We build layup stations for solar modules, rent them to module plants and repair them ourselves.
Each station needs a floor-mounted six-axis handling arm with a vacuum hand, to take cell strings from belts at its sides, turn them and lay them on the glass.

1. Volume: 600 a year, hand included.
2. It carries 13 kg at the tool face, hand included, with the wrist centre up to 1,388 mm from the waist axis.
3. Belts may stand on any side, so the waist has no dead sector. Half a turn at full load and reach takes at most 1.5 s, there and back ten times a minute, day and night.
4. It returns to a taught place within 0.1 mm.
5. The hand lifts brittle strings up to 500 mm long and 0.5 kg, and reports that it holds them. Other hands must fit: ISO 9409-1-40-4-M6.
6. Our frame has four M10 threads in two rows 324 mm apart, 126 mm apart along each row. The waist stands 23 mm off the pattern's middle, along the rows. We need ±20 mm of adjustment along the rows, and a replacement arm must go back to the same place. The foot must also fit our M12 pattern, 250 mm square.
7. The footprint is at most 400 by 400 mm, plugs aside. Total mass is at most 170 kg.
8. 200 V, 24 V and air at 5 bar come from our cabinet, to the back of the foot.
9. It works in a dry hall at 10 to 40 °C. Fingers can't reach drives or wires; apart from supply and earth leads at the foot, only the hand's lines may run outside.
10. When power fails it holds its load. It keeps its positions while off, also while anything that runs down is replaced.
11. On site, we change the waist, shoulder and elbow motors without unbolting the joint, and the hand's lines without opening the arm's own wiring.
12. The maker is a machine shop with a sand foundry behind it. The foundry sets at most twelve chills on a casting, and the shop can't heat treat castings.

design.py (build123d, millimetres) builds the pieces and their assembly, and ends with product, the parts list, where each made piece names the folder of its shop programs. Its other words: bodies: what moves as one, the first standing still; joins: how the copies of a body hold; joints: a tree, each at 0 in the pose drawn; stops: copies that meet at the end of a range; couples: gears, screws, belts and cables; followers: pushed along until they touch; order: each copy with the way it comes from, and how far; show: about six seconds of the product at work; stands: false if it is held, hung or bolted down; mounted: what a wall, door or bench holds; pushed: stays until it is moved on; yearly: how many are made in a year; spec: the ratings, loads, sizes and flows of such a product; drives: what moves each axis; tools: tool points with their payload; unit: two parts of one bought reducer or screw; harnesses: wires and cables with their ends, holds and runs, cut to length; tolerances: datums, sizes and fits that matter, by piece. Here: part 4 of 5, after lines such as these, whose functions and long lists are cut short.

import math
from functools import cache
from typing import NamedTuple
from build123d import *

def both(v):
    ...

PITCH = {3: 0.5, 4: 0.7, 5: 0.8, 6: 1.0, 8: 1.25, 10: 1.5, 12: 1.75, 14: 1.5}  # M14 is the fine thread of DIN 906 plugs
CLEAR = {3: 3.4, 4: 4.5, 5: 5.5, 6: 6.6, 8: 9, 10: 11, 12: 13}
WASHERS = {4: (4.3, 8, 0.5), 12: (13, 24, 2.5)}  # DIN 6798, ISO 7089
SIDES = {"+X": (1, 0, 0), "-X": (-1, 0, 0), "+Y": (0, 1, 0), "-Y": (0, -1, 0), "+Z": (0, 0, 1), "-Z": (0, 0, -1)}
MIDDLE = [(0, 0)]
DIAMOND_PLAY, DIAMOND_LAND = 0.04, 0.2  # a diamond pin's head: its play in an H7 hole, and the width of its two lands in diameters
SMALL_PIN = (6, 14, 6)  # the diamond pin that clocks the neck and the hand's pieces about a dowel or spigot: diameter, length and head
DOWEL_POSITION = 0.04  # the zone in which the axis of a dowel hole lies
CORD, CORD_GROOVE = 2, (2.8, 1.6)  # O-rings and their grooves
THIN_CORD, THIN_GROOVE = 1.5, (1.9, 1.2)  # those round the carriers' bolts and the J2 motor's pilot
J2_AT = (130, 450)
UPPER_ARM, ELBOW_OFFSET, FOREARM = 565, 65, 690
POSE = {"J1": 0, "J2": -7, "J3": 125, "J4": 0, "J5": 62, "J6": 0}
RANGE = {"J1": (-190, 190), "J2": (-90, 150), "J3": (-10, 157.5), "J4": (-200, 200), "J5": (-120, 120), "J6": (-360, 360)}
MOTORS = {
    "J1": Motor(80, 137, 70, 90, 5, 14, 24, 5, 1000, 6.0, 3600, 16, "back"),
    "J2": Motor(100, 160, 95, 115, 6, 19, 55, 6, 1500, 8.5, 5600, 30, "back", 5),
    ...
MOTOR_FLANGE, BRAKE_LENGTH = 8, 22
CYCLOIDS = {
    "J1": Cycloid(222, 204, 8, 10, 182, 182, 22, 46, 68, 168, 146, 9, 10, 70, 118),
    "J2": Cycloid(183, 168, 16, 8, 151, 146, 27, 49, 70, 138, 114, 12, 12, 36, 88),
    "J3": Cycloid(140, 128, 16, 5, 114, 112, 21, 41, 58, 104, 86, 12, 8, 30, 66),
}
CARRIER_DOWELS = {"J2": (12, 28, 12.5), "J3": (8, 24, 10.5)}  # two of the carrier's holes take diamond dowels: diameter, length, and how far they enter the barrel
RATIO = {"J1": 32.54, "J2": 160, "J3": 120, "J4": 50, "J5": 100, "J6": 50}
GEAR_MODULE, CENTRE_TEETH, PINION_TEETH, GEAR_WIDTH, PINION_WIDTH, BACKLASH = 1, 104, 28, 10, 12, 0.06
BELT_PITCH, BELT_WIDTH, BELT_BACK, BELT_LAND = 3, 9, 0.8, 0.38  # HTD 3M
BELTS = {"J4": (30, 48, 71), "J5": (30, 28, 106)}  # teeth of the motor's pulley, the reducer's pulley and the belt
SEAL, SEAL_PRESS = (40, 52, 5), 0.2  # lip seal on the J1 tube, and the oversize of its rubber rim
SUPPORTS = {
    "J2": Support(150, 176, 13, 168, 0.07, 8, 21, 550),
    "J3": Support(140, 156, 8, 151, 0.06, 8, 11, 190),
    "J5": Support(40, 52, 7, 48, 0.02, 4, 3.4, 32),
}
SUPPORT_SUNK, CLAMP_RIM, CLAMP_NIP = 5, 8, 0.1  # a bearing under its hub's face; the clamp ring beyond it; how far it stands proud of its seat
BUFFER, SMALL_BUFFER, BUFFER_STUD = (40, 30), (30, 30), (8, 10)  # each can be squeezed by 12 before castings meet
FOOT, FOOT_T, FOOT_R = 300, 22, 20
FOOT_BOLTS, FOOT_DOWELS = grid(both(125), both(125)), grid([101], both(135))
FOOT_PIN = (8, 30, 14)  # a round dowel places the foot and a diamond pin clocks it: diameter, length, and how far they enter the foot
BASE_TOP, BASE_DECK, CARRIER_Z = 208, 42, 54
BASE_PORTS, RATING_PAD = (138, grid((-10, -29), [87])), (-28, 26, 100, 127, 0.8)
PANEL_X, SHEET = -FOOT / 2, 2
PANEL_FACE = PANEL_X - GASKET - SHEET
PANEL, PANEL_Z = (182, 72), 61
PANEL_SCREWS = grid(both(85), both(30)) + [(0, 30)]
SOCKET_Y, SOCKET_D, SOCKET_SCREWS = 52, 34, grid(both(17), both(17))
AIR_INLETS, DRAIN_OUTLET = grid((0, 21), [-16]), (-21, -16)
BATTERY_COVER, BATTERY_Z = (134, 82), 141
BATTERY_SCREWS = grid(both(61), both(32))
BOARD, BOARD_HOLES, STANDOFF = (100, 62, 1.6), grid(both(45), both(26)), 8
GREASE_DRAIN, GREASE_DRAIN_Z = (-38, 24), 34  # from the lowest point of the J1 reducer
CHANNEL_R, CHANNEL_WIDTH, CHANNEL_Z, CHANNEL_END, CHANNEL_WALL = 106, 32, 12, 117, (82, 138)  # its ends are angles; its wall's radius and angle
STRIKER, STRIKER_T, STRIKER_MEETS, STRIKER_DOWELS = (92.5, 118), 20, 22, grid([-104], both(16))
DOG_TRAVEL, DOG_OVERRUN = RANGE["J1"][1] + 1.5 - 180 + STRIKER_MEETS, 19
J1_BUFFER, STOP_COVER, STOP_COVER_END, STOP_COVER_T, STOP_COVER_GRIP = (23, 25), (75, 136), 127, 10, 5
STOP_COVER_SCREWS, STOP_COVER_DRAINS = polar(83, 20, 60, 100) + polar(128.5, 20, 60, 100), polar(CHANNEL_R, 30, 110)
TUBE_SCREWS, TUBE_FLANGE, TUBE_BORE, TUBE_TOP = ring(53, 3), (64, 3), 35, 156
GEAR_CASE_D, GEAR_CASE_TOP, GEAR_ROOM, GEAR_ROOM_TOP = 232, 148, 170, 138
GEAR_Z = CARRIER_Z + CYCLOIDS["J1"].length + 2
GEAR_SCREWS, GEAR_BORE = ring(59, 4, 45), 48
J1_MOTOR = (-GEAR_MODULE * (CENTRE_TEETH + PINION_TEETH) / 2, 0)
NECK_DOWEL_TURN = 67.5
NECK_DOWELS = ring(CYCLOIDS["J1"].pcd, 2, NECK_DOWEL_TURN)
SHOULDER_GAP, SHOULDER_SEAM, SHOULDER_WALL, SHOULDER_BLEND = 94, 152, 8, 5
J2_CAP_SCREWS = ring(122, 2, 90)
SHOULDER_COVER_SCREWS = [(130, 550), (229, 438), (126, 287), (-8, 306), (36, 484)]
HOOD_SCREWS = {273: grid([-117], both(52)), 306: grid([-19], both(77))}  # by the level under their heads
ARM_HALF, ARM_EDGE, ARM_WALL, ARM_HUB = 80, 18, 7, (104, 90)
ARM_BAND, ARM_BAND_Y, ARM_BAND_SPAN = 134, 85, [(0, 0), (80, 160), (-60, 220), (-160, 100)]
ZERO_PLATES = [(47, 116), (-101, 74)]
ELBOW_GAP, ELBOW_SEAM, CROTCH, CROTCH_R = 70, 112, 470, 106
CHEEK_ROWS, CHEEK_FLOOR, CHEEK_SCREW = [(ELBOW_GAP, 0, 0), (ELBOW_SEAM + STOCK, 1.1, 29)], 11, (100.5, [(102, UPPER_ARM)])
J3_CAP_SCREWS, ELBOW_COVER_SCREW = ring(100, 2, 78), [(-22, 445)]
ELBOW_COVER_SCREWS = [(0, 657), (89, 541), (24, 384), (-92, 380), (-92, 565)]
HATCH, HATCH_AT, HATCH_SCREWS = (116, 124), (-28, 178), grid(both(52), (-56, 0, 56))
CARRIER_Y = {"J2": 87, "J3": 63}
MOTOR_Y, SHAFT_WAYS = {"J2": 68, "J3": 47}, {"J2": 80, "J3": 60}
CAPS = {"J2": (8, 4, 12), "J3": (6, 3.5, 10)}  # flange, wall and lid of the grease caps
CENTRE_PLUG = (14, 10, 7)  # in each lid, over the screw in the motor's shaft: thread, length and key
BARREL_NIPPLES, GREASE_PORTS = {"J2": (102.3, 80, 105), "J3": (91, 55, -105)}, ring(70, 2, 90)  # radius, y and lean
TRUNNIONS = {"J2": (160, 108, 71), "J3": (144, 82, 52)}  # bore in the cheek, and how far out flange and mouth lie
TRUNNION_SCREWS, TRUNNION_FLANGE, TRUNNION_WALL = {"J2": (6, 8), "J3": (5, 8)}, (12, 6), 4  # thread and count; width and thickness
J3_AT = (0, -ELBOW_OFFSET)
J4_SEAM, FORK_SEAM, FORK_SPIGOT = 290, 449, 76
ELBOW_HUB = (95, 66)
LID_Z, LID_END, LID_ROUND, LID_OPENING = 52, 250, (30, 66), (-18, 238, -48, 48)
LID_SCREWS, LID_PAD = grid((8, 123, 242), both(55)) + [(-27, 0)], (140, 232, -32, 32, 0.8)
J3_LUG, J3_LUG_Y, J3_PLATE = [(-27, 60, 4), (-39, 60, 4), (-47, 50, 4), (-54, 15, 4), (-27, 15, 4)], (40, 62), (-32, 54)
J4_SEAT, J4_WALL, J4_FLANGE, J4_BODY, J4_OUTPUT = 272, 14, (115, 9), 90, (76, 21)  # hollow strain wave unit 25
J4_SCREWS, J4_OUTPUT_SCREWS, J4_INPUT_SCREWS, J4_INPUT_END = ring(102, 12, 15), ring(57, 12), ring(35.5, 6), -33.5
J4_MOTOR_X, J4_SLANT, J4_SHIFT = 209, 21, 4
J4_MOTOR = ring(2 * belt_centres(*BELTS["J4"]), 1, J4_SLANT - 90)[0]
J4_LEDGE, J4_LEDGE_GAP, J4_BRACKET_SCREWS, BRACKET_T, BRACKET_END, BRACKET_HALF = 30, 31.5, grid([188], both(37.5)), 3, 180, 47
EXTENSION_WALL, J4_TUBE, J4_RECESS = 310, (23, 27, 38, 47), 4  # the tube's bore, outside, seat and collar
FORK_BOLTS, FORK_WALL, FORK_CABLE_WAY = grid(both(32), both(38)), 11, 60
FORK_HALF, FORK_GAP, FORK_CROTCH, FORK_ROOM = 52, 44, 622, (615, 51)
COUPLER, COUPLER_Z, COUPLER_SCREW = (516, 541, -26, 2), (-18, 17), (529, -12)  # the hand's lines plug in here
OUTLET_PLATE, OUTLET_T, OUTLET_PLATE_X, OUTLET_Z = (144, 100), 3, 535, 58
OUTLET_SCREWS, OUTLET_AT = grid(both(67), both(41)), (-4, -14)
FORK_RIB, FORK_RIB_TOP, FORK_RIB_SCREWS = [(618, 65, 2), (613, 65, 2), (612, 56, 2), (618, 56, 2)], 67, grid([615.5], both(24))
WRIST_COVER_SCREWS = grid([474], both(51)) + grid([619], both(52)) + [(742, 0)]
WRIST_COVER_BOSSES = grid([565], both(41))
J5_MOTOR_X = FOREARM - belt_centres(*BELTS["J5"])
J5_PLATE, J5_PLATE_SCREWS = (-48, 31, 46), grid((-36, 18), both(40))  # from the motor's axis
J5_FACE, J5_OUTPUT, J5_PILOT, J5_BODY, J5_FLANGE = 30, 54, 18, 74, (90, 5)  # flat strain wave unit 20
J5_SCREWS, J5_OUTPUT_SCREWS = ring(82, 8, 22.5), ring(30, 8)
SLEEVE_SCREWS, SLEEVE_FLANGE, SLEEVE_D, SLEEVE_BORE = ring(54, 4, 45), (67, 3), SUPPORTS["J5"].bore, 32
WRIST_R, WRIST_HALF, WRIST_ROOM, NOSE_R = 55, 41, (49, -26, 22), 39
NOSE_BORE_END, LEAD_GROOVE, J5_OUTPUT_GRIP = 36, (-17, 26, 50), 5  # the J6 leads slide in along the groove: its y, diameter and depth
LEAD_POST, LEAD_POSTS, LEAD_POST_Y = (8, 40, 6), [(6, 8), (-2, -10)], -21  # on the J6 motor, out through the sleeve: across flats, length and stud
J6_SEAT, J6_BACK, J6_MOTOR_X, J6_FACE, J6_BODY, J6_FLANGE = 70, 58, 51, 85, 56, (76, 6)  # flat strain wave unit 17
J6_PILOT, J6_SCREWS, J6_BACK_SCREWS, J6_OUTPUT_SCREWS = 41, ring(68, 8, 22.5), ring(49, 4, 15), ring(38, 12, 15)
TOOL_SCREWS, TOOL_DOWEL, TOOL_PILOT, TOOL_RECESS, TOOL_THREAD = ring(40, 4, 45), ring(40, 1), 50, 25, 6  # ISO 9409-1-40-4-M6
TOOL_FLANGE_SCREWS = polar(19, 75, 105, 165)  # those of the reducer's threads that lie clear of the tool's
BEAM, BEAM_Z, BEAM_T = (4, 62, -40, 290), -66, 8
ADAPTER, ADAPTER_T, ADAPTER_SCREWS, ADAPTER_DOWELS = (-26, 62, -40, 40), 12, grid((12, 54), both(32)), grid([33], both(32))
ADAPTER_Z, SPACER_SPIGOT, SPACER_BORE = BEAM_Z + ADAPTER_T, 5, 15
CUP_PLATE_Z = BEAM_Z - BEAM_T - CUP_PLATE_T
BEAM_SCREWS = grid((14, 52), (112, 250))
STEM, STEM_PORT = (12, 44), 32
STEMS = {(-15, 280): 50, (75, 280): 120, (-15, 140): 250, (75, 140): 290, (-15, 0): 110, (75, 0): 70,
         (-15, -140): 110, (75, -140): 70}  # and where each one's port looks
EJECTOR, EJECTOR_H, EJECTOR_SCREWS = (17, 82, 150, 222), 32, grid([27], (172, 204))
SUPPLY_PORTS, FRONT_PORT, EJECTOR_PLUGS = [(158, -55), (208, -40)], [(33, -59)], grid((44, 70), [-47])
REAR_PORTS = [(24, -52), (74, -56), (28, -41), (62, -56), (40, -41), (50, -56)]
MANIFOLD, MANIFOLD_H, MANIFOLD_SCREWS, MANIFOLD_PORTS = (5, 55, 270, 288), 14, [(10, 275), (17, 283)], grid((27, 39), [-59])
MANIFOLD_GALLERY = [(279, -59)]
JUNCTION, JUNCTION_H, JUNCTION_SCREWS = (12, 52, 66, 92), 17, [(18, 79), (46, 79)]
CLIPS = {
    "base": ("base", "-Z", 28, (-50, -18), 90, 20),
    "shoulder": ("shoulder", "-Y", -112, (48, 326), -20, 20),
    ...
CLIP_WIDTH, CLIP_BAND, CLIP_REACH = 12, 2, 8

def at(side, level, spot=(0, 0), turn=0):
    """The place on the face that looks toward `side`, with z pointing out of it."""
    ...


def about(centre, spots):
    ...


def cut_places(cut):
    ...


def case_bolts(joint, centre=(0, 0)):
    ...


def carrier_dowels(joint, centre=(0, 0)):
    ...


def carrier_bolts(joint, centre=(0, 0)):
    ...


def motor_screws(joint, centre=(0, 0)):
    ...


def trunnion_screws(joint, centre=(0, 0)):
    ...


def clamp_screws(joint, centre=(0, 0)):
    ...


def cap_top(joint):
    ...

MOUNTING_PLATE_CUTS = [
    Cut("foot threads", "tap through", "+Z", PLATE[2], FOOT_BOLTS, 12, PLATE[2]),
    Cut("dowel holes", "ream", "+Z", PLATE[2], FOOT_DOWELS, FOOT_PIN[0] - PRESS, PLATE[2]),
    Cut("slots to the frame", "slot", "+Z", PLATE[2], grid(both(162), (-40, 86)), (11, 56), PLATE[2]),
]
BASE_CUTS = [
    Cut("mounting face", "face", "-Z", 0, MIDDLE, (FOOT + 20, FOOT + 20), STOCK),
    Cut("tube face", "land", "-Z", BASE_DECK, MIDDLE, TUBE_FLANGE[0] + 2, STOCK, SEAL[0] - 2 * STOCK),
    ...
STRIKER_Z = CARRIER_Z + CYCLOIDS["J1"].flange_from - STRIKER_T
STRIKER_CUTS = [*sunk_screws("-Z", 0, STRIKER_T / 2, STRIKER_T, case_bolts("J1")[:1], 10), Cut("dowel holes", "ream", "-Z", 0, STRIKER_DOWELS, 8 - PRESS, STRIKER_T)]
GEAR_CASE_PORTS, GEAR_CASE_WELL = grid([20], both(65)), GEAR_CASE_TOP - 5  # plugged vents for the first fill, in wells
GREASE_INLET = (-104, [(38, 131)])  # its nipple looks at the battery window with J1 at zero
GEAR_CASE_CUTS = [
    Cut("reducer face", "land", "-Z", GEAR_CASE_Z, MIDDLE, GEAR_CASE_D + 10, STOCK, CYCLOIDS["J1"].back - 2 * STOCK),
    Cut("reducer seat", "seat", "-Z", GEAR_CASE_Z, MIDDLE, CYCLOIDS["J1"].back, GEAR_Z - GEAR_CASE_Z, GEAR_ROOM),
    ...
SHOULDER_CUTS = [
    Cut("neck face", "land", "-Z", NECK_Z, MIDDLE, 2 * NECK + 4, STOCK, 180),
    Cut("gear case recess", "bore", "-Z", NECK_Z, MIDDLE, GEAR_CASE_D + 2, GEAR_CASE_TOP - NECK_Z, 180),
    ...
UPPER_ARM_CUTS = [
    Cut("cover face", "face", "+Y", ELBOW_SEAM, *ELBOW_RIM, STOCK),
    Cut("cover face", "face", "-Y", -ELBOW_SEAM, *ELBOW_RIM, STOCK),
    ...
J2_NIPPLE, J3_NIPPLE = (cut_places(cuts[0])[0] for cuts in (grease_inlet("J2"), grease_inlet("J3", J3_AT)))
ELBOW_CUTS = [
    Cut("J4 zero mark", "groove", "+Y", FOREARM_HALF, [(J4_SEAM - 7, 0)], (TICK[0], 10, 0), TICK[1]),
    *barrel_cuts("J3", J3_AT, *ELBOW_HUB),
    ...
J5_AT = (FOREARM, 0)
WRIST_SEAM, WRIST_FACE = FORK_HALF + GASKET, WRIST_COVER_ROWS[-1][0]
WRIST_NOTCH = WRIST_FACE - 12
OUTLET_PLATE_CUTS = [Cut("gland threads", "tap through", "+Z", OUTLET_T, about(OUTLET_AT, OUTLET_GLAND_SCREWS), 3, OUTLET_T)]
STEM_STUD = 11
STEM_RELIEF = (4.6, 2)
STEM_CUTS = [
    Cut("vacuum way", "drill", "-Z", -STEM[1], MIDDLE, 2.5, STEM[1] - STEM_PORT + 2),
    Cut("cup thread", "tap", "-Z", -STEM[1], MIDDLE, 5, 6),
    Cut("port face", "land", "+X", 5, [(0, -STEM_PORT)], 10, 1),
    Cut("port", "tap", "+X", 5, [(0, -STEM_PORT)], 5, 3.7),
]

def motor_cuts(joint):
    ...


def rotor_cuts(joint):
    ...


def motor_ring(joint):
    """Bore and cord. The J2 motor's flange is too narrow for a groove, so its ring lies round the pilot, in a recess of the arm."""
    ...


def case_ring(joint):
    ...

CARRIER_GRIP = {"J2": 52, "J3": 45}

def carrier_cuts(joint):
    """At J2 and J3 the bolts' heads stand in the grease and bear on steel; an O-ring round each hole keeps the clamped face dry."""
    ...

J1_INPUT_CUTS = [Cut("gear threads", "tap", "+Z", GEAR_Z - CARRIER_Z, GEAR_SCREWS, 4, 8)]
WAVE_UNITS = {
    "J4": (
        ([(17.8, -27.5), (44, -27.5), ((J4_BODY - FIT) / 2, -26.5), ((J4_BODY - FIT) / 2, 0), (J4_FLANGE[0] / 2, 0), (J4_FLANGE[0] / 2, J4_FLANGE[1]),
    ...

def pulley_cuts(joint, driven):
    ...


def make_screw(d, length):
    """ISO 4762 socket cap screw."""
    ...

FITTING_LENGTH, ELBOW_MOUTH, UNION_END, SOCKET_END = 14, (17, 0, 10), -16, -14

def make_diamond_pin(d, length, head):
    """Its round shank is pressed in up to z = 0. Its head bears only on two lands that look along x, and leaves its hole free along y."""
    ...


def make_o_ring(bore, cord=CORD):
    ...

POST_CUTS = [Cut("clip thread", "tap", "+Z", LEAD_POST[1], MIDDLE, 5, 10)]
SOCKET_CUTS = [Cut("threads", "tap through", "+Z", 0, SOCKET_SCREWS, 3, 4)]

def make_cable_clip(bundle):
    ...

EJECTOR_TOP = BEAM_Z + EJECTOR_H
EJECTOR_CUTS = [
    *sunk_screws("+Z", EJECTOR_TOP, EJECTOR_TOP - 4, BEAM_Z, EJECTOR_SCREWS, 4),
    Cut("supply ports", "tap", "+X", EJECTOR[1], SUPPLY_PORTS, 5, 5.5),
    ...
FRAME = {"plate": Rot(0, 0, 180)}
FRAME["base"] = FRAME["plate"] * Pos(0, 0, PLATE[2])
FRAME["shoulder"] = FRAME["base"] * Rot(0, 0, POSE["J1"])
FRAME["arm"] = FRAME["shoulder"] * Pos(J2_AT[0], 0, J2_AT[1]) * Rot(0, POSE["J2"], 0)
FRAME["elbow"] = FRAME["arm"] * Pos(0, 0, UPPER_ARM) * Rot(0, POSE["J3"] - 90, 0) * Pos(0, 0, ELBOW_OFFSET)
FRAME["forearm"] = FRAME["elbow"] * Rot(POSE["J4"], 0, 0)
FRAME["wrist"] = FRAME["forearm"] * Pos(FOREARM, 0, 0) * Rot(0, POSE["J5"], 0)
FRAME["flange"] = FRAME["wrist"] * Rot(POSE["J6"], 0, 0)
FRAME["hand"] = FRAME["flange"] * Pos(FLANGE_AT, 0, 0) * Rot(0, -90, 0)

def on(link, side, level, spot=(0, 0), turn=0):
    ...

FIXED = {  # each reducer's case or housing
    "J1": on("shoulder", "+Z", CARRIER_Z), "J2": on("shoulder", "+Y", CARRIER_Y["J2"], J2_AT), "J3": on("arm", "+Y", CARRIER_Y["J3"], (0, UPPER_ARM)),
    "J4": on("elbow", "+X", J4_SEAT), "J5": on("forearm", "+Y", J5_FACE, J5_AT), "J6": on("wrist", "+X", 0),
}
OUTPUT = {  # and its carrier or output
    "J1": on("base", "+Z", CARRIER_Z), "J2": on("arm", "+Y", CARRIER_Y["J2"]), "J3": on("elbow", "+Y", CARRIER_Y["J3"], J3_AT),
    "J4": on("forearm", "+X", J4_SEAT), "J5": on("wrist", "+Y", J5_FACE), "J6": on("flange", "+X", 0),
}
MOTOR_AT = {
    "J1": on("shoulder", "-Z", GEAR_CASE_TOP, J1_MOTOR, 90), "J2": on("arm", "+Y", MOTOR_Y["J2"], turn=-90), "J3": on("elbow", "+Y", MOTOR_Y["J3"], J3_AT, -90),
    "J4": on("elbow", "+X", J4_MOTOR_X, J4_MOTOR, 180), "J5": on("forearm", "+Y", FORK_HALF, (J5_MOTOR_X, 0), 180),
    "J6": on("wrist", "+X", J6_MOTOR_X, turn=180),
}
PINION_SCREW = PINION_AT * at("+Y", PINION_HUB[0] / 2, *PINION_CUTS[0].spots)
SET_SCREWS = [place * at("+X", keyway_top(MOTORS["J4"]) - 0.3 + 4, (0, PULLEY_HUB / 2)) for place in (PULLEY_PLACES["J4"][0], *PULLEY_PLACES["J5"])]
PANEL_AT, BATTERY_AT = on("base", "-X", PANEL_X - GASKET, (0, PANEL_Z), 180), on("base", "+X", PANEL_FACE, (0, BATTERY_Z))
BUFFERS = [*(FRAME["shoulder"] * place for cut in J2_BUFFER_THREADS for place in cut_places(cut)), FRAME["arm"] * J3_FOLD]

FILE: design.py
DRAIN_ELBOW = on("base", "-Z", GREASE_DRAIN_Z, GREASE_DRAIN, 180)
UNIONS = [PANEL_AT * Pos(*spot) for spot in (*AIR_INLETS, DRAIN_OUTLET)]
SMALL_PINS = [on("shoulder", "+Z", GEAR_CASE_TOP, NECK_DOWELS[1], NECK_DOWEL_TURN - 90), on("hand", "+Z", BEAM_Z, ADAPTER_DOWELS[1]),
              on("hand", "+Z", 0, *TOOL_DOWEL, 90), on("hand", "-Z", ADAPTER_Z, *TOOL_DOWEL, 90)]
ZERO_PLACES = [*(on("arm", "+Y", ARM_BAND_Y, spot, 90) for spot in ZERO_PLATES), on("elbow", "+Y", J3_LUG_Y[1], J3_PLATE, 90)]
SUPPORT_FACES = {"J2": ("arm", SUPPORT_SUNK - ARM_HUB[1], (0, 0)), "J3": ("elbow", SUPPORT_SUNK - ELBOW_HUB[1], J3_AT), "J5": ("wrist", SUPPORT_SUNK - WRIST_HALF, (0, 0))}
SUPPORT_AT, CLAMP_AT = ({joint: on(link, side, level, spot) for joint, (link, level, spot) in SUPPORT_FACES.items()} for side in ("+Y", "-Y"))
NIPPLES = [on("shoulder", "-X", GREASE_INLET[0], *GREASE_INLET[1]), FRAME["arm"] * J2_NIPPLE, FRAME["elbow"] * J3_NIPPLE]
LIDS = [FIXED[joint] * Pos(0, 0, cap_top(joint) - CARRIER_Y[joint]) for joint in CAPS]
SLEEVE_AT = on("forearm", "-Y", -FORK_HALF, J5_AT)
CLIP_AT = {name: on(*clip[:5]) for name, clip in CLIPS.items()}
STEM_PLACES = [on("hand", "+Z", CUP_PLATE_Z, spot, turn) for spot, turn in STEMS.items()]
FITTINGS = [
    *(place * at("+X", 5, (0, -STEM_PORT)) for place in STEM_PLACES),
    *(on("hand", "+Y", MANIFOLD[3], spot) for spot in MANIFOLD_PORTS),
    *(on("hand", "-Y", EJECTOR[2], spot) for spot in REAR_PORTS),
    on("hand", "+Y", EJECTOR[3], *FRONT_PORT),
    on("hand", "-Y", MANIFOLD[2], *FRONT_PORT),
]
ELBOWS = [on("hand", "+X", EJECTOR[1], spot, turn) for spot, turn in zip(SUPPLY_PORTS, (155, 165))]
PLUGS = [on("shoulder", "+Z", GEAR_CASE_WELL, GEAR_CASE_PORTS[0]),
         *(lid * Pos(*spot) for lid in LIDS for spot in GREASE_PORTS),
         on("hand", "+X", MANIFOLD[1], *MANIFOLD_GALLERY), *(on("base", "+Y", BASE_PORTS[0] - 4, spot) for spot in BASE_PORTS[1]),
         on("shoulder", "+Z", GEAR_CASE_WELL, GEAR_CASE_PORTS[1])]
COVER_PLUGS = [on("forearm", side, sum(SIDES[side]) * (WRIST_FACE + 2), spot) for side in ("+Y", "-Y") for spot in WRIST_COVER_BOSSES]

SCREWS = {  # link, the side they come from, the level under their heads, spots, thread, length
    "foot": ("base", "+Z", FOOT_T + WASHERS[12][2], FOOT_BOLTS, 12, 40),
    "stop cover": ("base", "-Z", CHANNEL_Z - STOP_COVER_GRIP, STOP_COVER_SCREWS, 6, 16),
    "J1 carrier": ("base", "-Z", BASE_DECK, carrier_bolts("J1"), 10, 30),
    "J1 tube": ("base", "-Z", BASE_DECK - TUBE_FLANGE[1], TUBE_SCREWS, 4, 10),
    "panel": ("base", "-X", PANEL_FACE, about((0, PANEL_Z), PANEL_SCREWS), 4, 10),
    "sockets": ("base", "-X", PANEL_FACE, [spot for y in both(SOCKET_Y) for spot in about((y, PANEL_Z), SOCKET_SCREWS)], 3, 6),
    "battery cover": ("base", "-X", PANEL_FACE, about((0, BATTERY_Z), BATTERY_SCREWS), 4, 10),
    "board": ("base", "+X", PANEL_FACE + STANDOFF + BOARD[2], about((0, BATTERY_Z), BOARD_HOLES), 3, 6),
    "centre gear": ("shoulder", "+Z", GEAR_Z + GEAR_WIDTH - 4, GEAR_SCREWS, 4, 12),
    "gear case": ("shoulder", "-Z", STRIKER_Z + STRIKER_T / 2, case_bolts("J1")[:1], 10, 50),
    "J1 case": ("shoulder", "-Z", CARRIER_Z + CYCLOIDS["J1"].flange_from, case_bolts("J1")[1:], 10, 90),
    "J1 motor": ("shoulder", "+Z", GEAR_CASE_TOP + MOTOR_FLANGE, motor_screws("J1", J1_MOTOR), 5, 16),
    "hood rear": ("shoulder", "+Z", *list(HOOD_SCREWS.items())[0], 4, 16),
    "hood front": ("shoulder", "+Z", *list(HOOD_SCREWS.items())[1], 4, 50),
    "J2 case": ("shoulder", "+Y", CARRIER_Y["J2"] + CYCLOIDS["J2"].flange_to + CAPS["J2"][0], case_bolts("J2", J2_AT), 8, 50),
    "J2 trunnion": ("shoulder", "-Y", -TRUNNIONS["J2"][1] - TRUNNION_FLANGE[1], trunnion_screws("J2", J2_AT), 6, 20),
    "shoulder cover": ("shoulder", "+Y", cap_top("J2") + 4, about(J2_AT, J2_CAP_SCREWS), 5, 10),
    "shoulder cable cover": ("shoulder", "-Y", -SHOULDER_SEAM - 8, SHOULDER_COVER_SCREWS, 4, 16),
    "J2 carrier": ("arm", "+Y", CARRIER_Y["J2"] + CARRIER_GRIP["J2"], carrier_bolts("J2"), 12, 70),
    "J2 input": ("arm", "+Y", CARRIER_Y["J2"] + CYCLOIDS["J2"].length - 8, MIDDLE, 6, 35),
    "J2 motor": ("arm", "-Y", MOTOR_Y["J2"] - MOTOR_FLANGE, motor_screws("J2"), 6, 20),
    "zero plates": ("arm", "+Y", ARM_BAND_Y + SHEET, ZERO_PLATES, 4, 8),
    "cheek": ("arm", "+X", *CHEEK_SCREW, 4, 8),
    "hatch": ("arm", "-Y", -ARM_HALF - SHEET, about(HATCH_AT, HATCH_SCREWS), 4, 10),
    "J3 case": ("arm", "+Y", CARRIER_Y["J3"] + CYCLOIDS["J3"].flange_to + CAPS["J3"][0], case_bolts("J3", (0, UPPER_ARM)), 5, 40),
    "J3 trunnion": ("arm", "-Y", -TRUNNIONS["J3"][1] - TRUNNION_FLANGE[1], trunnion_screws("J3", (0, UPPER_ARM)), 5, 16),
    "elbow cover": ("arm", "+Y", cap_top("J3") + 3.5, about((0, UPPER_ARM), J3_CAP_SCREWS), 4, 8),
    "elbow cover tail": ("arm", "+Y", ELBOW_SEAM + 10, ELBOW_COVER_SCREW, 5, 20),
    "elbow cable cover": ("arm", "-Y", -ELBOW_SEAM - 8, ELBOW_COVER_SCREWS, 4, 16),
    "J3 carrier": ("elbow", "+Y", CARRIER_Y["J3"] + CARRIER_GRIP["J3"], carrier_bolts("J3", J3_AT), 8, 60),
    "J3 input": ("elbow", "+Y", CARRIER_Y["J3"] + CYCLOIDS["J3"].length - 8, [J3_AT], 5, 40),
    "J3 motor": ("elbow", "-Y", MOTOR_Y["J3"] - MOTOR_FLANGE, motor_screws("J3", J3_AT), 5, 20),
    "J3 zero plate": ("elbow", "+Y", J3_LUG_Y[1] + SHEET, [J3_PLATE], 4, 8),
    "J4 motor": ("elbow", "+X", J4_MOTOR_X + BRACKET_T, motor_screws("J4", J4_MOTOR), 4, 10),
    "J4 bracket": ("elbow", "+Z", J4_LEDGE + BRACKET_T, J4_BRACKET_SCREWS, 5, 12),
    "J4 pulley": ("elbow", "-X", J4_SEAT + J4_INPUT_END - 16, J4_INPUT_SCREWS, 3, 20),
    "J4 housing": ("elbow", "+X", J4_SEAT + J4_FLANGE[1], J4_SCREWS, 4, 16),
    "lid": ("elbow", "+Z", LID_Z + 4, LID_SCREWS, 4, 12),
    "J4 output": ("forearm", "+X", EXTENSION_WALL, J4_OUTPUT_SCREWS, 4, 25),
    "fork": ("forearm", "+X", FORK_SEAM + FORK_WALL, FORK_BOLTS, 6, 25),
    "J5 housing": ("forearm", "+Y", FORK_HALF + J5_FLANGE[1], about(J5_AT, J5_SCREWS), 3, 12),
    "J5 motor": ("forearm", "+Y", FORK_HALF + BRACKET_T, motor_screws("J5", (J5_MOTOR_X, 0)), 4, 10),
    "J5 plate": ("forearm", "+Y", FORK_HALF + BRACKET_T, about((J5_MOTOR_X, 0), J5_PLATE_SCREWS), 4, 10),
    "outlet": ("forearm", "+Z", OUTLET_Z + OUTLET_T, about((OUTLET_PLATE_X, 0), OUTLET_SCREWS), 4, 10),
    "gland": ("forearm", "+Z", OUTLET_Z + OUTLET_T + 3, about((OUTLET_PLATE_X, 0), OUTLET_PLATE_CUTS[0].spots), 3, 6),
    "fork rib": ("forearm", "+Z", FORK_RIB_TOP, FORK_RIB_SCREWS, 3, 6),
    "coupler": ("forearm", "+Z", COUPLER_Z[1], [COUPLER_SCREW], 4, 45),
    "belt cover": ("forearm", "+Y", WRIST_SEAM + 8, WRIST_COVER_SCREWS[:2], 4, 16),
    "belt cover nose": ("forearm", "+Y", WRIST_NOTCH, WRIST_COVER_SCREWS[2:], 4, 25),
    "wire cover": ("forearm", "-Y", -WRIST_SEAM - 8, WRIST_COVER_SCREWS[:2], 4, 16),
    "wire cover nose": ("forearm", "-Y", -WRIST_NOTCH, WRIST_COVER_SCREWS[2:], 4, 25),
    "J5 output": ("wrist", "-Y", J5_FACE - J5_OUTPUT_GRIP, J5_OUTPUT_SCREWS, 4, 12),
    "J6 motor": ("wrist", "+X", J6_MOTOR_X + 3.5, motor_screws("J6"), 3, 10),
    "J6 input": ("wrist", "+X", J6_SEAT, MIDDLE, 3, 8),
    "J6 back": ("wrist", "-X", J6_MOTOR_X, J6_BACK_SCREWS, 3, 12),
    "J6 housing": ("wrist", "+X", J6_SEAT + J6_FLANGE[1], J6_SCREWS, 3, 12),
    "tool flange": ("hand", "-Z", 5, TOOL_FLANGE_SCREWS, 3, 12),
    "adapter": ("hand", "-Z", ADAPTER_Z - 5.5, TOOL_SCREWS, TOOL_THREAD, 70),
    "hand": ("hand", "-Z", CUP_PLATE_Z, ADAPTER_SCREWS, 5, 20),
    "beam": ("hand", "-Z", CUP_PLATE_Z, BEAM_SCREWS, 4, 10),
    "ejector": ("hand", "+Z", EJECTOR_TOP - 4, EJECTOR_SCREWS, 4, 35),
    "blocks": ("hand", "+Z", BEAM_Z + MANIFOLD_H, MANIFOLD_SCREWS + JUNCTION_SCREWS, 4, 20),
    **{f"{joint} clamp ring": (link, "-Y", level - SHEET, clamp_screws(joint, spot), 3, 8) for joint, (link, level, spot) in SUPPORT_FACES.items()},
    **{f"{name} clip": (link, side, level + (CLIP_BAND - 0.4) * sum(SIDES[side]), [spot], 5, 10) for name, (link, side, level, spot, _, _) in CLIPS.items()},
}


def screws(d, length):
    return [on(link, side, level, spot) * make_screw(d, length) for link, side, level, spots, *size in SCREWS.values() if size == [d, length] for spot in spots]


def clips(bundle):
    return [CLIP_AT[name] * make_cable_clip(bundle) for name, clip in CLIPS.items() if clip[5] == bundle]


def bolt_rings(joint):
    places = [OUTPUT[joint] * Pos(*spot, THIN_GROOVE[1] / 2) for spot in carrier_bolts(joint)]
    return copies(make_o_ring(CLEAR[CYCLOIDS[joint].carrier_bolt], THIN_CORD), places)


def dowels(joint):
    """The carrier's pilot centres it. The lands of its dowels look along the bolt circle, so that they bear torque and nothing else."""
    return copies(make_diamond_pin(*CARRIER_DOWELS[joint]), [OUTPUT[joint] * at("-Z", 0, spot) for spot in carrier_dowels(joint)])


def copies(piece, places):
    return [place * piece for place in places]


# ================================================================ List of pieces

WHITE, STEEL, BLACK = "#e9e9ec paint", "bright steel", "black plastic"


def point(place, x=0, y=0, z=0):
    return [round(v, 3) for v in (place * Pos(x, y, z)).position]


def way(place, side="+Z"):
    return [round(v, 6) for v in (place * Pos(SIDES[side])).position - place.position]


def threads(cuts):
    return [{"male": False, "d": cut.size, "pitch": PITCH[cut.size], "from": point(at(cut.side, cut.level, spot)),
             "to": point(at(cut.side, cut.level, spot), z=-cut.depth)}
            for cut in cuts if cut.kind.startswith("tap") for spot in cut.spots]


def thread(d, start, end, male=True, pitch=None):
    return [{"male": male, "d": d, "pitch": pitch or PITCH[d], "from": [0, 0, start], "to": [0, 0, end]}]


def made(material, finish, *names):
    return {name: {"folder": name.lower().replace(" ", "_"), "material": material, "finish": finish} for name in names}


def bought(name, material, finish, grams, tapped=(), **more):
    return {"bought": name, "material": material, "finish": finish, "grams": round(grams, 1), **({"threads": tapped} if tapped else {}), **more}


def motor_pieces(joint):
    motor = MOTORS[joint]
    name = f"AC servo motor {motor.watts} W, 200 V, {motor.amps} A, 3000 to 6000 rpm, flange {motor.side}, 24 V spring brake, absolute encoder"
    name += f", pilot {motor.pilot}, sealed and keyed shaft {motor.shaft} x {motor.shaft_length}, {motor.length} long"
    return {
        f"{joint} motor stator": bought(name, "steel", "black paint", 0.55 * motor.grams, threads(motor_cuts(joint))),
        f"{joint} motor rotor": bought(name, "steel", STEEL, 0.22 * motor.grams, threads(rotor_cuts(joint))),
        f"{joint} motor brake": bought(name, "steel", "grey steel", 0.2 * motor.grams),
        f"{joint} motor encoder": bought(name, "PBT", "#8c1d18 plastic", 0.03 * motor.grams),
    }

def cycloid_pieces(joint, rated, grams):
    name = f"cycloidal reducer {RATIO[joint]} to 1, {rated} N m, flange {CYCLOIDS[joint].flange}, with angular contact main bearings"
    return {
        f"{joint} reducer case": bought(name, "alloy steel", "grey steel", 0.34 * grams),
        f"{joint} reducer carrier": bought(name, "alloy steel", STEEL, 0.6 * grams, threads(carrier_cuts(joint))),
        f"{joint} reducer input": bought(name, "alloy steel", "blackened steel", 0.04 * grams, threads(J1_INPUT_CUTS * (joint == "J1"))),
        f"{joint} main bearing": bought(name, "bearing steel", STEEL, 0.008 * grams),
        f"{joint} main seal": bought(name, "rubber NBR", "black rubber", 0.002 * grams),
        f"{joint} carrier O-ring": {"bought": f"ORING {CYCLOIDS[joint].face_ring}x{CORD}"},
        f"{joint} motor O-ring": {"bought": "ORING {}x{}".format(*motor_ring(joint))},
        f"{joint} case O-ring": {"bought": f"ORING {case_ring(joint)}x{CORD}"},
    }


def hardened_dowel(d, length):
    return bought(f"hardened dowel pin {d} m6 x {length}, steel, ISO 8734", "hardened steel, 60 HRC", "ground steel", 0.00617 * d * d * length)


def diamond_pin(d, length, head):
    name = f"diamond locating pin, hardened steel, shank {d} m6 x {length - head:g}, head {d - DIAMOND_PLAY:g} h5 x {head:g}, lands {DIAMOND_LAND * d:g} wide"
    return bought(name, "hardened steel, 60 HRC", "ground steel", 0.00617 * d * d * (length - head / 3))


def support_pieces(joint, prefix):
    bearing = SUPPORTS[joint]
    name = f"thin section bearing {bearing.bore} x {bearing.outside} x {bearing.width}, radial, sealed, C3, {bearing.kilonewtons} kN"
    return {f"{prefix} bearing {part} ring": bought(name, "bearing steel", STEEL, share * bearing.grams) for part, share in (("outer", 0.6), ("inner", 0.4))}


def wave_pieces(joint, kind, grams):
    name = f"strain wave reducer, {kind}, with crossed roller bearing"
    parts = zip(("reducer housing", "reducer output", "wave generator"), ("grey steel", STEEL, "blackened steel"), (0.6, 0.28, 0.12), WAVE_UNITS[joint])
    return {f"{joint} {part}": bought(name, "alloy steel", finish, share * grams, threads(cuts)) for part, finish, share, (_, cuts) in parts}


def belt_pieces(joint):
    small, large, teeth = BELTS[joint]
    return {
        f"{joint} belt": bought(f"timing belt HTD 3M, {BELT_WIDTH} wide, endless, {teeth * BELT_PITCH} long, {teeth} teeth", "rubber", "black rubber",
                                0.06 * teeth, flexible=True),
        f"{joint} motor pulley": bought(f"timing pulley HTD 3M, {small} teeth, flanged, keyed hub", "aluminium 6061", "aluminium", 0.6 * small,
                                        threads(pulley_cuts(joint, False))),
        f"{joint} reducer pulley": bought(f"timing pulley HTD 3M, {large} teeth, without flanges", "aluminium 6061", "aluminium", 0.9 * large,
                                          threads(pulley_cuts(joint, True))),
    }


EJECTOR_UNIT = "vacuum ejector unit, two channels, with solenoid valves 24 V 1 W and vacuum switch"
CUP_UNIT = "vacuum suction cup 15 mm, silicone bellows, 5 mm stroke, on an M5 fitting"
PIECES = {
    **made("ductile iron", WHITE, "Base"),  # it takes the blow of the J1 stop
    **made("aluminium A356", WHITE, "Shoulder", "Upper arm", "Elbow housing", "Forearm extension", "Forearm fork", "Wrist body"),  # they come from the foundry in temper T6
    **made("aluminium A356", WHITE, "J1 motor hood", "Shoulder cover", "Shoulder cable cover", "Elbow cover", "Elbow cable cover", "Elbow lid", "Wrist cover"),
    **made("ductile iron", "blackened steel", "J1 stop dog"),
    **made("cast iron", "grey steel", "J1 gear case"),
    **made("mild steel S235", WHITE, "Mounting plate"),
    **made("steel DC01", WHITE, "Connector panel", "Battery cover", "Arm hatch", "Outlet plate"),
    **made("steel DC01", "zinc steel", "J4 motor bracket", "J5 motor plate", "Zero plate", "J2 clamp ring", "J3 clamp ring", "J5 clamp ring"),
    **made("mild steel S235", "zinc steel", "J1 stop cover"),
    **made("steel C45", "nickel", "J1 cable tube", "Wrist sleeve", "Tool flange", "Cup stem"),
    **made("steel C45", "blackened steel", "J1 striker", "J2 trunnion", "J3 trunnion"),
    **made("case-hardening steel 16MnCr5", "grey steel", "J1 centre gear", "J1 pinion"),
    **made("acetal (POM)", BLACK, "J1 tube liner", "J4 cable tube"),
    **made("aluminium 6061-T6", "aluminium", "J2 grease cap", "J3 grease cap", "Spigot ring", "J6 motor flange", "Hand adapter", "Hand beam", "Manifold",
           "Cup plate", "Hand spacer"),
    **made("rubber NBR", "black rubber", "Panel gasket", "Hood gasket", "Wrist gasket"),
    **made("rubber", "black rubber", "J1 stop buffer"),  # polyurethane, 55 Shore D
    **made("FR4", "green plastic", "Battery board"),
    **{name: piece for joint in MOTORS for name, piece in motor_pieces(joint).items()},
    **cycloid_pieces("J1", 490, 14600), **cycloid_pieces("J2", 600, 8900), **cycloid_pieces("J3", 245, 4200),
    **wave_pieces("J4", "hollow unit 25, 50 to 1, 39 N m, bore 29", 2050), **wave_pieces("J5", "flat unit 20, 100 to 1, 28 N m", 850),
    **wave_pieces("J6", "flat unit 17, 50 to 1, 11 N m", 480),
    **belt_pieces("J4"), **belt_pieces("J5"),
    **support_pieces("J2", "J2"), **support_pieces("J3", "J3"), **support_pieces("J5", "Wrist"),
    **{f"{joint} carrier dowel": diamond_pin(*sizes) for joint, sizes in CARRIER_DOWELS.items()},
    **{f"{joint} bolt O-ring": {"bought": f"ORING {CLEAR[CYCLOIDS[joint].carrier_bolt]}x{THIN_CORD}"} for joint in CARRIER_DOWELS},
    "Centre plug": bought("taper screw plug DIN906 M14x1.5, steel, hexagon socket 7", "steel", "zinc steel", 9.4,
                          [{**thread(CENTRE_PLUG[0], 0, -CENTRE_PLUG[1])[0], "taper": "1:16"}]),
    "Lip seal": bought("rotary shaft seal 40 x 52 x 5, NBR", "rubber NBR", "black rubber", 6),
    "Grease nipple": bought("grease nipple M6, DIN 71412 A, straight", "steel", "zinc steel", 3, thread(6, 0, -5.5)),
    # Polyurethane on a steel plate
    "Stop buffer": bought("stop buffer 40 x 30, 95 Shore A, M8 stud", "rubber", "black rubber", 65, thread(BUFFER_STUD[0], 0, -BUFFER_STUD[1])),
    "Small stop buffer": bought("stop buffer 30 x 30, 95 Shore A, M8 stud", "rubber", "black rubber", 40, thread(BUFFER_STUD[0], 0, -BUFFER_STUD[1])),
    "Power socket": bought("circular flange socket, 37 contacts, 13 A 500 V", "aluminium", "dark grey paint", 60, threads(SOCKET_CUTS)),
    "Signal socket": bought("circular flange socket, 37 contacts, screened, second keying", "aluminium", "nickel", 55, threads(SOCKET_CUTS)),
    "Bulkhead union": bought("push-in bulkhead union, 6 mm tube, M12 x 1", "brass", "nickel", 18, thread(12, SHEET, UNION_END, pitch=1)),
    "Bulkhead nut": bought("panel nut M12 x 1, 14 across flats", "brass", "nickel", 2, thread(12, 0, -4, male=False, pitch=1)),
    "Outlet gland": bought("split flange cable gland, 12 mm bundle", "PA6", BLACK, 6),
    "Blanking plug": bought("blanking plug for 6 mm push-in fittings", "PBT", BLACK, 1),
    "Hand coupler": bought("connector block, two push-in unions for 6 mm tube and a Micro-Fit 2x3 through socket", "PBT", BLACK, 30),
    "Ejector": bought(EJECTOR_UNIT, "aluminium", "aluminium", 300, threads(EJECTOR_CUTS)),
    "Ejector valves": bought(EJECTOR_UNIT, "PBT", BLACK, 60),
    "Ejector throttle": bought(EJECTOR_UNIT, "PBT", "#14284b plastic", 2),
    "Vacuum switch": bought(EJECTOR_UNIT, "PBT", "#d8d8d2 plastic", 40),
    "Junction box": bought("sensor and valve junction box, 15 spring terminals in three rows of five, like numbers bridged, 24 V", "PBT", "#d8d8d2 plastic", 25),
    "Air fitting": bought("push-in pneumatic fitting, miniature, M5, 4 mm tube", "brass", "nickel", 4, thread(5, 0, -3.2)),
    "Air elbow": bought("push-in swivel elbow, miniature, M5, 6 mm tube", "PBT", "white plastic", 5, thread(5, 0, -4)),
    "Drain elbow": bought("push-in swivel elbow, miniature, M5, 6 mm tube", "PBT", "white plastic", 5, thread(5, 0, -4)),
    "Cup fitting": bought(CUP_UNIT, "brass", "nickel", 2.3, thread(5, 0, 4.5)),
    "Suction cup": bought(CUP_UNIT, "silicone rubber", "black rubber", 0.6),
    "Washer": {"bought": "ISO7089 M12"},
    "Tube O-ring": {"bought": f"ORING {SEAL[0]}x{CORD}"},
    "Earth screw": {"bought": "ISO4762 M4x10"},
    "Earth stud": {"bought": "ISO4762 M4x12"},
    "Earth lock washer": bought("serrated lock washer DIN 6798 A 4.3", "spring steel", "zinc steel", 0.2),
    "Earth nut": {"bought": "ISO4032 M4"},
    "Stem nut": {"bought": "ISO4032 M6"},
    "Standoff": {"bought": f"STANDOFF M3x{STANDOFF}"},
    "Lead post": bought("hexagon standoff M5 x 40, male-female, steel, 8 across flats", "steel", "zinc steel", 17, thread(5, 0, -LEAD_POST[2]) + threads(POST_CUTS)),
    "Sleeve screw": {"bought": "ISO10642 M4x10"},
    "Foot dowel": {"bought": "ISO2338 {}x{}".format(*FOOT_PIN)},
    "Foot diamond pin": diamond_pin(*FOOT_PIN),
    "Neck dowel": {"bought": "ISO2338 6x16"},
    "Small diamond pin": diamond_pin(*SMALL_PIN),
    "Striker dowel": hardened_dowel(8, 40),
    "Tool dowel": {"bought": "ISO2338 6x14"},
    "Port plug": {"bought": "ISO4026 M6x6"},
    "Driver plug": {"bought": "ISO4026 M8x8"},
    "Pinion screw": {"bought": "ISO4026 M4x5"},
    "Set screw": {"bought": "ISO4026 M4x4"},
    "Cover plug": {"bought": "ISO4026 M4x5"},
    **{f"Cable clip {clip[5]}": bought(f"cushioned cable clip, {clip[5]} mm bundle, M5", "PA6", BLACK, 3) for clip in CLIPS.values()},
    **{f"Screw M{d}x{length}": {"bought": f"ISO4762 M{d}x{length}"} for *_, d, length in SCREWS.values()},
}
PIECES["Screw M12x40"]["finish"] = "zinc steel"
PIECES["Cup stem"]["threads"] = threads(STEM_CUTS) + thread(6, STEM_RELIEF[1], STEM_STUD)


def numbered(sets):
    """Names for the copies in each set of (piece, count), numbered in turn."""
    names, counts = {}, {}
    for key, (piece, count) in sets.items():
        names[key] = [f"{piece}-{counts.get(piece, 0) + k + 1}" for k in range(count)]
        counts[piece] = counts.get(piece, 0) + count
    return names


SCREW_NAMES = numbered({key: (f"Screw M{d}x{length}", len(spots)) for key, (*_, spots, d, length) in SCREWS.items()})
CLIP_NAMES = numbered({key: (f"Cable clip {clip[5]}", 1) for key, clip in CLIPS.items()})


def one(*pieces):
    return [f"{piece}-1" for piece in pieces]


def some(piece, first, last):
    return [f"{piece}-{k}" for k in range(first, last + 1)]


def stator(joint):
    return one(f"{joint} motor stator", f"{joint} motor brake", f"{joint} motor encoder")


def case(joint):
    return one(f"{joint} reducer case", f"{joint} main seal") + some(f"{joint} main bearing", 1, 2)


def carrier_fittings(joint):
    return one(f"{joint} carrier O-ring") + some(f"{joint} bolt O-ring", 1, len(carrier_bolts(joint))) + some(f"{joint} carrier dowel", 1, 2)


def fastenings(*links):
    """The screws and clips that stand still on those links."""
    turning = ("centre gear", "J2 input", "J3 input", "J4 pulley", "J6 input")
    return [name for table, names in ((SCREWS, SCREW_NAMES), (CLIPS, CLIP_NAMES)) for key, row in table.items() if row[0] in links and key not in turning
            for name in names[key]]


BODIES = {
    "base": one("Mounting plate", "Base", "J1 reducer carrier"),
    "shoulder": one("Shoulder", "J1 gear case", "J1 motor hood", "Hood gasket", "Shoulder cover", "Shoulder cable cover", "J2 grease cap", "J2 trunnion",
                    "J2 bearing inner ring", "J1 striker", "Lip seal", "Grease nipple", "Centre plug", "J1 case O-ring", "J1 motor O-ring", "J2 case O-ring")
    + stator("J1") + case("J1") + case("J2") + some("Port plug", 1, 3) + ["Port plug-9"] + one("Neck dowel", "Small diamond pin")
    + some("Striker dowel", 1, 2) + some("Stop buffer", 1, 4) + fastenings("shoulder"),
    "upper arm": one("Upper arm", "Elbow cover", "Elbow cable cover", "Arm hatch", "J2 reducer carrier", "J2 motor O-ring", "J2 bearing outer ring", "J2 clamp ring",
                     "J3 case O-ring", "J3 grease cap", "J3 trunnion", "J3 bearing inner ring", "Small stop buffer")
    + stator("J2") + carrier_fittings("J2") + case("J3") + some("Zero plate", 1, 2) + ["Stop buffer-5", "Grease nipple-2", "Centre plug-2"]
    + some("Port plug", 4, 5) + fastenings("arm"),
    "elbow": one("Elbow housing", "Elbow lid", "J3 reducer carrier", "J3 motor O-ring", "J3 bearing outer ring", "J3 clamp ring", "J4 motor bracket",
                 "J4 reducer housing", "J4 belt")
    + stator("J3") + carrier_fittings("J3") + stator("J4") + ["Zero plate-3", "Grease nipple-3"] + fastenings("elbow"),
    "forearm": one("Forearm extension", "Forearm fork", "Spigot ring", "J4 reducer output", "J4 cable tube", "J5 reducer housing", "J5 motor plate", "J5 belt",
                   "Wrist sleeve", "Wrist bearing inner ring", "Hand coupler", "Outlet plate", "Outlet gland") + ["Earth screw-4", "Earth lock washer-4"]
    + some("Sleeve screw", 1, len(SLEEVE_SCREWS))
    + stator("J5") + some("Wrist cover", 1, 2) + some("Wrist gasket", 1, 2) + some("Driver plug", 1, 4) + some("Cover plug", 1, 4) + fastenings("forearm"),
    "wrist": one("Wrist body", "J5 reducer output", "Wrist bearing outer ring", "J5 clamp ring", "J6 reducer housing", "J6 motor flange")
    + stator("J6") + some("Lead post", 1, 2) + fastenings("wrist"),
    "hand": one("Tool flange", "J6 reducer output", "Hand spacer", "Hand adapter", "Hand beam", "Cup plate", "Manifold", "Ejector", "Ejector valves",
                "Ejector throttle", "Vacuum switch", "Junction box", "Tool dowel") + ["Port plug-6"] + some("Small diamond pin", 2, len(SMALL_PINS))
    + some("Air fitting", 1, len(FITTINGS))
    + [name for piece in ("Cup stem", "Stem nut", "Cup fitting", "Suction cup") for name in some(piece, 1, len(STEMS))] + some("Air elbow", 1, 2)
    + fastenings("hand"),
    "J1 input": one("J1 reducer input", "J1 centre gear") + SCREW_NAMES["centre gear"],
    "J1 rotor": one("J1 motor rotor", "J1 pinion", "Pinion screw"),
    "J2 rotor": one("J2 motor rotor", "J2 reducer input") + SCREW_NAMES["J2 input"],
    "J3 rotor": one("J3 motor rotor", "J3 reducer input") + SCREW_NAMES["J3 input"],
    "J4 input": one("J4 wave generator", "J4 reducer pulley") + SCREW_NAMES["J4 pulley"],
    "J4 rotor": one("J4 motor rotor", "J4 motor pulley", "Set screw"),
    "J5 input": one("J5 wave generator", "J5 reducer pulley") + ["Set screw-3"],
    "J5 rotor": one("J5 motor rotor", "J5 motor pulley") + ["Set screw-2"],
    "J1 dog": one("J1 stop dog"),
    "J6 rotor": one("J6 motor rotor", "J6 wave generator") + SCREW_NAMES["J6 input"],
}


def hinge(name, parent, child, place):
    reach = {"range": [end - POSE[name] for end in RANGE[name]]} if name in RANGE else {}
    return {"name": name, "type": "hinge", "on": parent, "moves": child, "at": point(place), "axis": way(place), **reach}


JOINTS = [
    *(hinge(joint, parent, child, FIXED[joint]) for joint, parent, child in zip(FIXED, BODIES, list(BODIES)[1:])),
    *(hinge(f"{joint} input", parent, f"{joint} input", FIXED[joint]) for joint, parent in (("J1", "shoulder"), ("J4", "elbow"), ("J5", "forearm"))),
    *(hinge(f"{joint} rotor", parent, f"{joint} rotor", MOTOR_AT[joint])
      for joint, parent in zip(MOTORS, ("shoulder", "upper arm", "elbow", "elbow", "forearm", "wrist"))),
    {**hinge("J1 dog", "base", "J1 dog", FRAME["base"] * Pos(0, 0, CHANNEL_Z)), "range": list(both(DOG_TRAVEL))},
]


def pinned(cuts, name, seat, *register):
    """The drawing's tolerances for a pair of dowel holes. The datums are spots on the face in which they open, and in the register that is sunk round it."""
    cut = next(cut for cut in cuts if cut.name == name)
    holes = [point(place, z=-cut.depth / 2) for place in cut_places(cut)]
    datums = [point(at(cut.side, cut.level, seat)), *(point(at(cut.side, cut.level, spot), z=1) for spot in register), *holes]
    return {"datums": datums[:3], "features": [{"at": hole, "size": "H7", "position": DOWEL_POSITION} for hole in holes]}


TOLERANCES = {
    "Mounting plate": pinned(MOUNTING_PLATE_CUTS, "dowel holes", (0, 0)),
    "Base": pinned(BASE_CUTS, "dowel holes", (FOOT / 2 - 5, 0)),
    "J1 striker": pinned(STRIKER_CUTS, "dowel holes", (3 - STRIKER[1], 0)),
    "J1 gear case": pinned(GEAR_CASE_CUTS, "dowel holes", (GEAR_CASE_D / 2 - 24, 0)),
    "Shoulder": pinned(SHOULDER_CUTS, "dowel holes", (GEAR_CASE_D / 2 - 24, 0)),
    "Upper arm": pinned(UPPER_ARM_CUTS, "carrier dowel holes", (SHAFT_WAYS["J2"] / 2 + 4, 0), (0, 0)),
    "Elbow housing": pinned(ELBOW_CUTS, "carrier dowel holes", (SHAFT_WAYS["J3"] / 2 + 4, J3_AT[1]), J3_AT),
}


# ================================================================ Order of assembly
# Every screw but those of the earth goes in with threadlocker, which also seals the plugs and the threads that open into grease.
# The screws of reducers and stops are of class 12.9; in aluminium they get the torque of class 8.8. O-rings are stuck into their grooves with grease,
# but those of the carriers with flange sealant: the faces that carry the torque are degreased.
# Diamond pins are pressed in with a keyed punch, which sets their lands square to the line to the round dowel, pilot or spigot.
# Each belt goes in hanging on its motor's pulley, slides onto the plain pulley of the reducer, and is tensioned by the slots of the motor's plate.
# The plugs of the J6 leads go ahead of the motor, through the nose and out of the sleeve; the leads lie along the motor in the nose's groove.


def put(names, link=None, side=None, travel=40):
    return {"put": names, **({"from": way(FRAME[link], side), "travel": travel} if link else {})}


def screw_in(key, travel=0):
    link, side, *_, length = SCREWS[key]
    return put(SCREW_NAMES[key], link, side, travel or length + 2)


def reach_in(names, link, *moves):
    """A way in of several moves, given in the link's frame from the place outward."""
    return {"put": names, "path": [[round(a - b, 3) for a, b in zip(point(FRAME[link], *move), point(FRAME[link]))] for move in moves]}


def clip_on(*names):
    return [step for name in names for step in (put(CLIP_NAMES[name], *CLIPS[name][:2], 90), screw_in(f"{name} clip", 90))]


def lock(k):
    return along_axis(f"Set screw-{k}", SET_SCREWS[k - 1])


def group(name, *steps):
    return {"group": name, "steps": list(steps)}


def motor_unit(joint):
    return stator(joint) + one(f"{joint} motor rotor")


def wave_unit(joint):
    return one(f"{joint} reducer housing", f"{joint} reducer output", f"{joint} wave generator")


def cycloid_unit(joint):
    return case(joint) + one(f"{joint} reducer carrier", f"{joint} reducer input")


def fit_support(joint, prefix):
    link = SUPPORT_FACES[joint][0]
    return [put(one(f"{prefix} bearing outer ring", f"{prefix} bearing inner ring"), link, "-Y"), put(one(f"{joint} clamp ring"), link, "-Y"),
            screw_in(f"{joint} clamp ring")]


def join_fork(joint, link, plugs):
    """The reducer goes through one cheek onto the barrel and the trunnion through the other. The motor goes in last, through the trunnion,
    and its shaft's screw through the lid, so that it is changed while the joint stays bolted."""
    return [put([f"@{joint} reducer"], link, "+Y", 110), screw_in(f"{joint} carrier"), put(one(f"{joint} case O-ring"), link, "+Y"),
            put(one(f"{joint} grease cap"), link, "+Y"), screw_in(f"{joint} case"), put(one(f"{joint} trunnion"), link, "-Y", 100), screw_in(f"{joint} trunnion"),
            put([f"@{joint} motor"], link, "-Y", 290), screw_in(f"{joint} motor"), screw_in(f"{joint} input", 65), put(plugs, link, "+Y")]


def along_axis(name, place, travel=15):
    return {"put": [name], "from": way(place), "travel": travel}


def fork_bolt(name, y, z):
    """It is handed in through the opening on top, or through the side window, and driven through the crotch."""
    return reach_in([name], "forearm", (65, 0, 0), *([(0, 0, -z), (0, -80, 0)] if y < 0 else [(0, -y / 2, 0), (0, 0, 150)]))


ORDER = [
    *(group(f"{joint} motor", put(motor_unit(joint)), put(one(f"{joint} motor O-ring"), "arm", "+Y", 60)) for joint in CAPS),
    *(group(f"{joint} reducer", put(cycloid_unit(joint)), put(carrier_fittings(joint), "arm", "-Y")) for joint in CAPS),
    group("J1 tube", put(one("J1 cable tube")), put(["J1 tube liner-1"], "base", "-Z", 70), put(["J1 tube liner-2"], "base", "+Z", 70),
          put(one("Tube O-ring"), "base", "+Z", 130)),
    group("J1 motor", put(motor_unit("J1")), put(one("J1 motor O-ring"), "shoulder", "-Z"), put(one("J1 pinion"), "shoulder", "-Z"),
          along_axis("Pinion screw-1", PINION_SCREW, 40)),
    group("stop cover", put(one("J1 stop cover")), put(some("J1 stop buffer", 1, 2), "base", "+Z")),
    group("striker", put(one("J1 striker")), put(some("Striker dowel", 1, 2), "shoulder", "+Z")),
    group("J1 drive", put(cycloid_unit("J1")), put(one("J1 centre gear"), "shoulder", "+Z"), screw_in("centre gear"),
          put(one("J1 case O-ring"), "shoulder", "+Z"), put(one("J1 carrier O-ring"), "shoulder", "-Z"),
          put(one("J1 gear case"), "shoulder", "+Z"), put(["@striker"], "shoulder", "-Z"), screw_in("gear case"),
          put(one("Lip seal", "Port plug", "Neck dowel", "Small diamond pin") + ["Port plug-9"], "shoulder", "+Z"), put(one("Grease nipple"), "shoulder", "-X"),
          put(["@J1 motor"], "shoulder", "+Z"), screw_in("J1 motor")),
    group("shoulder", put(one("Shoulder")), put(["@J1 drive"], "shoulder", "-Z", 160), screw_in("J1 case"),
          *(along_axis(f"Stop buffer-{k + 1}", place) for k, place in enumerate(BUFFERS[:-1]))),
    group("upper arm", put(one("Upper arm")), *fit_support("J2", "J2"), along_axis("Grease nipple-2", NIPPLES[1]), put(some("Zero plate", 1, 2), "arm", "+Y"),
          screw_in("zero plates"), screw_in("cheek"), along_axis("Stop buffer-5", BUFFERS[-1], 40), put(one("Small stop buffer"), "arm", "+Z")),
    group("J4 motor", put(motor_unit("J4")), put(one("J4 motor bracket"), "elbow", "+X", 70), screw_in("J4 motor"), put(one("J4 motor pulley"), "elbow", "+X"),
          lock(1), {"put": one("J4 belt"), "in_place": "wound"}),
    group("J4 reducer", put(wave_unit("J4")), put(one("J4 reducer pulley"), "elbow", "-X"), screw_in("J4 pulley")),
    group("elbow", put(one("Elbow housing")), *fit_support("J3", "J3"), along_axis("Grease nipple-3", NIPPLES[2], 20),
          reach_in(["@J4 motor"], "elbow", (0, 0, 30), (0, -17, 0), (0, 0, 140)),
          put(["@J4 reducer"], "elbow", "+X", 90), screw_in("J4 housing"), screw_in("J4 bracket"), put(["Zero plate-3"], "elbow", "+Y"),
          screw_in("J3 zero plate")),
    group("extension", put(one("Forearm extension")), put(one("J4 cable tube"), "forearm", "-X")),
    group("J5 motor", put(motor_unit("J5")), put(one("J5 motor plate"), "forearm", "+Y"), screw_in("J5 motor"), put(one("J5 motor pulley"), "forearm", "+Y"),
          lock(2), {"put": one("J5 belt"), "in_place": "wound"}),
    group("J5 reducer", put(wave_unit("J5")), put(one("J5 reducer pulley"), "forearm", "+Y"), lock(3)),
    group("J6 drive", put(motor_unit("J6")), put(one("J6 motor flange"), "wrist", "+X"), screw_in("J6 motor"), put(one("J6 wave generator"), "wrist", "+X"),
          screw_in("J6 input"),
          put(one("J6 reducer housing", "J6 reducer output"), "wrist", "+X"), screw_in("J6 back")),
    group("wrist", put(one("Wrist body")), *fit_support("J5", "Wrist")),
    group("panel", put(one("Connector panel")), put(one("Power socket", "Signal socket"), "base", "+X"), screw_in("sockets"),
          put(some("Bulkhead union", 1, 3), "base", "-X"), put(some("Bulkhead nut", 1, 3), "base", "+X"), put(one("Blanking plug", "Earth stud"), "base", "-X"),
          *(put([name], "base", "+X") for name in ("Earth lock washer-5", "Earth nut-1", "Earth nut-2"))),
    group("batteries", put(one("Battery cover")), put(some("Standoff", 1, 4), "base", "-X"), put(one("Battery board"), "base", "+X"), screw_in("board")),
    group("outlet", put(one("Outlet plate")), put(one("Outlet gland"), "forearm", "+Z"), screw_in("gland")),
    group("spacer", put(one("Hand spacer")), put(["Small diamond pin-3"], "hand", "+Z"), put(["Small diamond pin-4"], "hand", "-Z")),
    group("beam", put(one("Hand beam")), put(["Tool dowel-1", "Small diamond pin-2"], "hand", "+Z")),
    group("ejector", put(one("Ejector", "Ejector valves", "Ejector throttle", "Vacuum switch")), put(some("Air fitting", 11, 16), "hand", "-Y"),
          put(["Air fitting-17"], "hand", "+Y"), put(some("Air elbow", 1, 2), "hand", "+X")),
    group("manifold", put(one("Manifold")), put(some("Air fitting", 9, 10), "hand", "+Y"), put(["Air fitting-18"], "hand", "-Y"),
          put(["Port plug-6"], "hand", "+X")),
    group("hand", put(one("Cup plate")), put(some("Cup stem", 1, len(STEMS)), "hand", "-Z"), put(some("Stem nut", 1, len(STEMS)), "hand", "+Z"),
          *(put([f"Cup fitting-{k + 1}", f"Suction cup-{k + 1}"], "hand", "-Z") for k in range(len(STEMS))),
          *(along_axis(f"Air fitting-{k + 1}", FITTINGS[k]) for k in range(len(STEMS))), put(["@beam"], "hand", "+Z"), screw_in("beam"),
          put(["@ejector"], "hand", "+Z"), screw_in("ejector"), put(["@manifold"], "hand", "+Z"), put(one("Junction box"), "hand", "+Z"), screw_in("blocks")),
    group("robot", put(one("Base")), put(some("Port plug", 7, 8), "base", "+Y"), put(["@shoulder"], "base", "+Z", 170), screw_in("J1 carrier"),
          put(one("J1 stop dog"), "base", "-Z", 70), put(["@stop cover"], "base", "-Z"), screw_in("stop cover"),
          put(one("Drain elbow") + some("Earth lock washer", 2, 3), "base", "-Z"), put(some("Earth screw", 2, 3), "base", "-Z"),
          put(["@J1 tube"], "base", "-Z", 170), screw_in("J1 tube"),
          put(["@upper arm"], "shoulder", "+Z", 240), *join_fork("J2", "shoulder", some("Port plug", 2, 3) + ["Centre plug-1"]),
          put(["@elbow"], "arm", "+Z", 240), *join_fork("J3", "arm", some("Port plug", 4, 5) + ["Centre plug-2"]),
          put(["@extension"], "forearm", "+X", 100), screw_in("J4 output"),
          put(one("Spigot ring"), "forearm", "+X"), put(one("Forearm fork"), "forearm", "+X"),
          *(fork_bolt(name, *spot) for name, spot in zip(SCREW_NAMES["fork"], FORK_BOLTS)),
          put(some("Driver plug", 1, 4), "forearm", "+X", 150), screw_in("fork rib"), put(one("Hand coupler"), "forearm", "+Z", 90), screw_in("coupler"),
          put(["Earth lock washer-4"], "forearm", "-Y"), put(["Earth screw-4"], "forearm", "-Y"),
          put(["@wrist"], "forearm", "+X", 130), put(["@J5 reducer"], "forearm", "+Y"), screw_in("J5 housing"), screw_in("J5 output"),
          put(one("Wrist sleeve"), "forearm", "-Y"), put(some("Sleeve screw", 1, len(SLEEVE_SCREWS)), "forearm", "-Y", 15),
          put(["@J6 drive"], "wrist", "+X", 130), screw_in("J6 housing"), put(some("Lead post", 1, 2), "wrist", "-Y", 60),
          put(one("Tool flange"), "flange", "+X"), screw_in("tool flange"),
          put(["@J5 motor"], "forearm", "+Y", 130), screw_in("J5 plate"),
          put(one("Panel gasket"), "base", "-X"), put(["@panel"], "base", "-X"), screw_in("panel"),
          *clip_on("base", "shoulder", "arm", "cheek", "elbow", "forearm", "fork", "post", "leads"),
          put(["@spacer"], "hand", "-Z"), put(one("Hand adapter"), "hand", "-Z"), screw_in("adapter"), put(["@hand"], "hand", "-Z"), screw_in("hand"),
          *clip_on("hand"), put(["@outlet"], "forearm", "+Z"), screw_in("outlet"), put(["@batteries"], "base", "-X"), screw_in("battery cover"),
          reach_in(one("Hood gasket"), "shoulder", (0, 0, 22), (-220, 0, 0)), reach_in(one("J1 motor hood"), "shoulder", (-10, 0, 22), (-200, 0, 0)),
          screw_in("hood rear"), reach_in(SCREW_NAMES["hood front"], "shoulder", (0, 0, 66), (-200, 0, 0)),
          put(one("Shoulder cover"), "shoulder", "+Y"), screw_in("shoulder cover"), put(one("Shoulder cable cover"), "shoulder", "-Y"),
          screw_in("shoulder cable cover"),
          put(one("Arm hatch"), "arm", "-Y", 110), screw_in("hatch"), put(one("Elbow cover"), "arm", "+Y"), screw_in("elbow cover"),
          screw_in("elbow cover tail"),
          put(one("Elbow cable cover"), "arm", "-Y"), screw_in("elbow cable cover"), put(one("Elbow lid"), "elbow", "+Z"), screw_in("lid"),
          put(["Wrist gasket-1"], "forearm", "+Y"), put(["Wrist cover-1"], "forearm", "+Y"), screw_in("belt cover"), screw_in("belt cover nose"),
          put(some("Cover plug", 1, 2), "forearm", "+Y"),
          put(["Wrist gasket-2"], "forearm", "-Y"), put(["Wrist cover-2"], "forearm", "-Y"), screw_in("wire cover"), screw_in("wire cover nose"),
          put(some("Cover plug", 3, 4), "forearm", "-Y")),
    put(one("Mounting plate")), put(one("Foot dowel", "Foot diamond pin"), "base", "+Z"), put(["@robot"], "base", "+Z"),
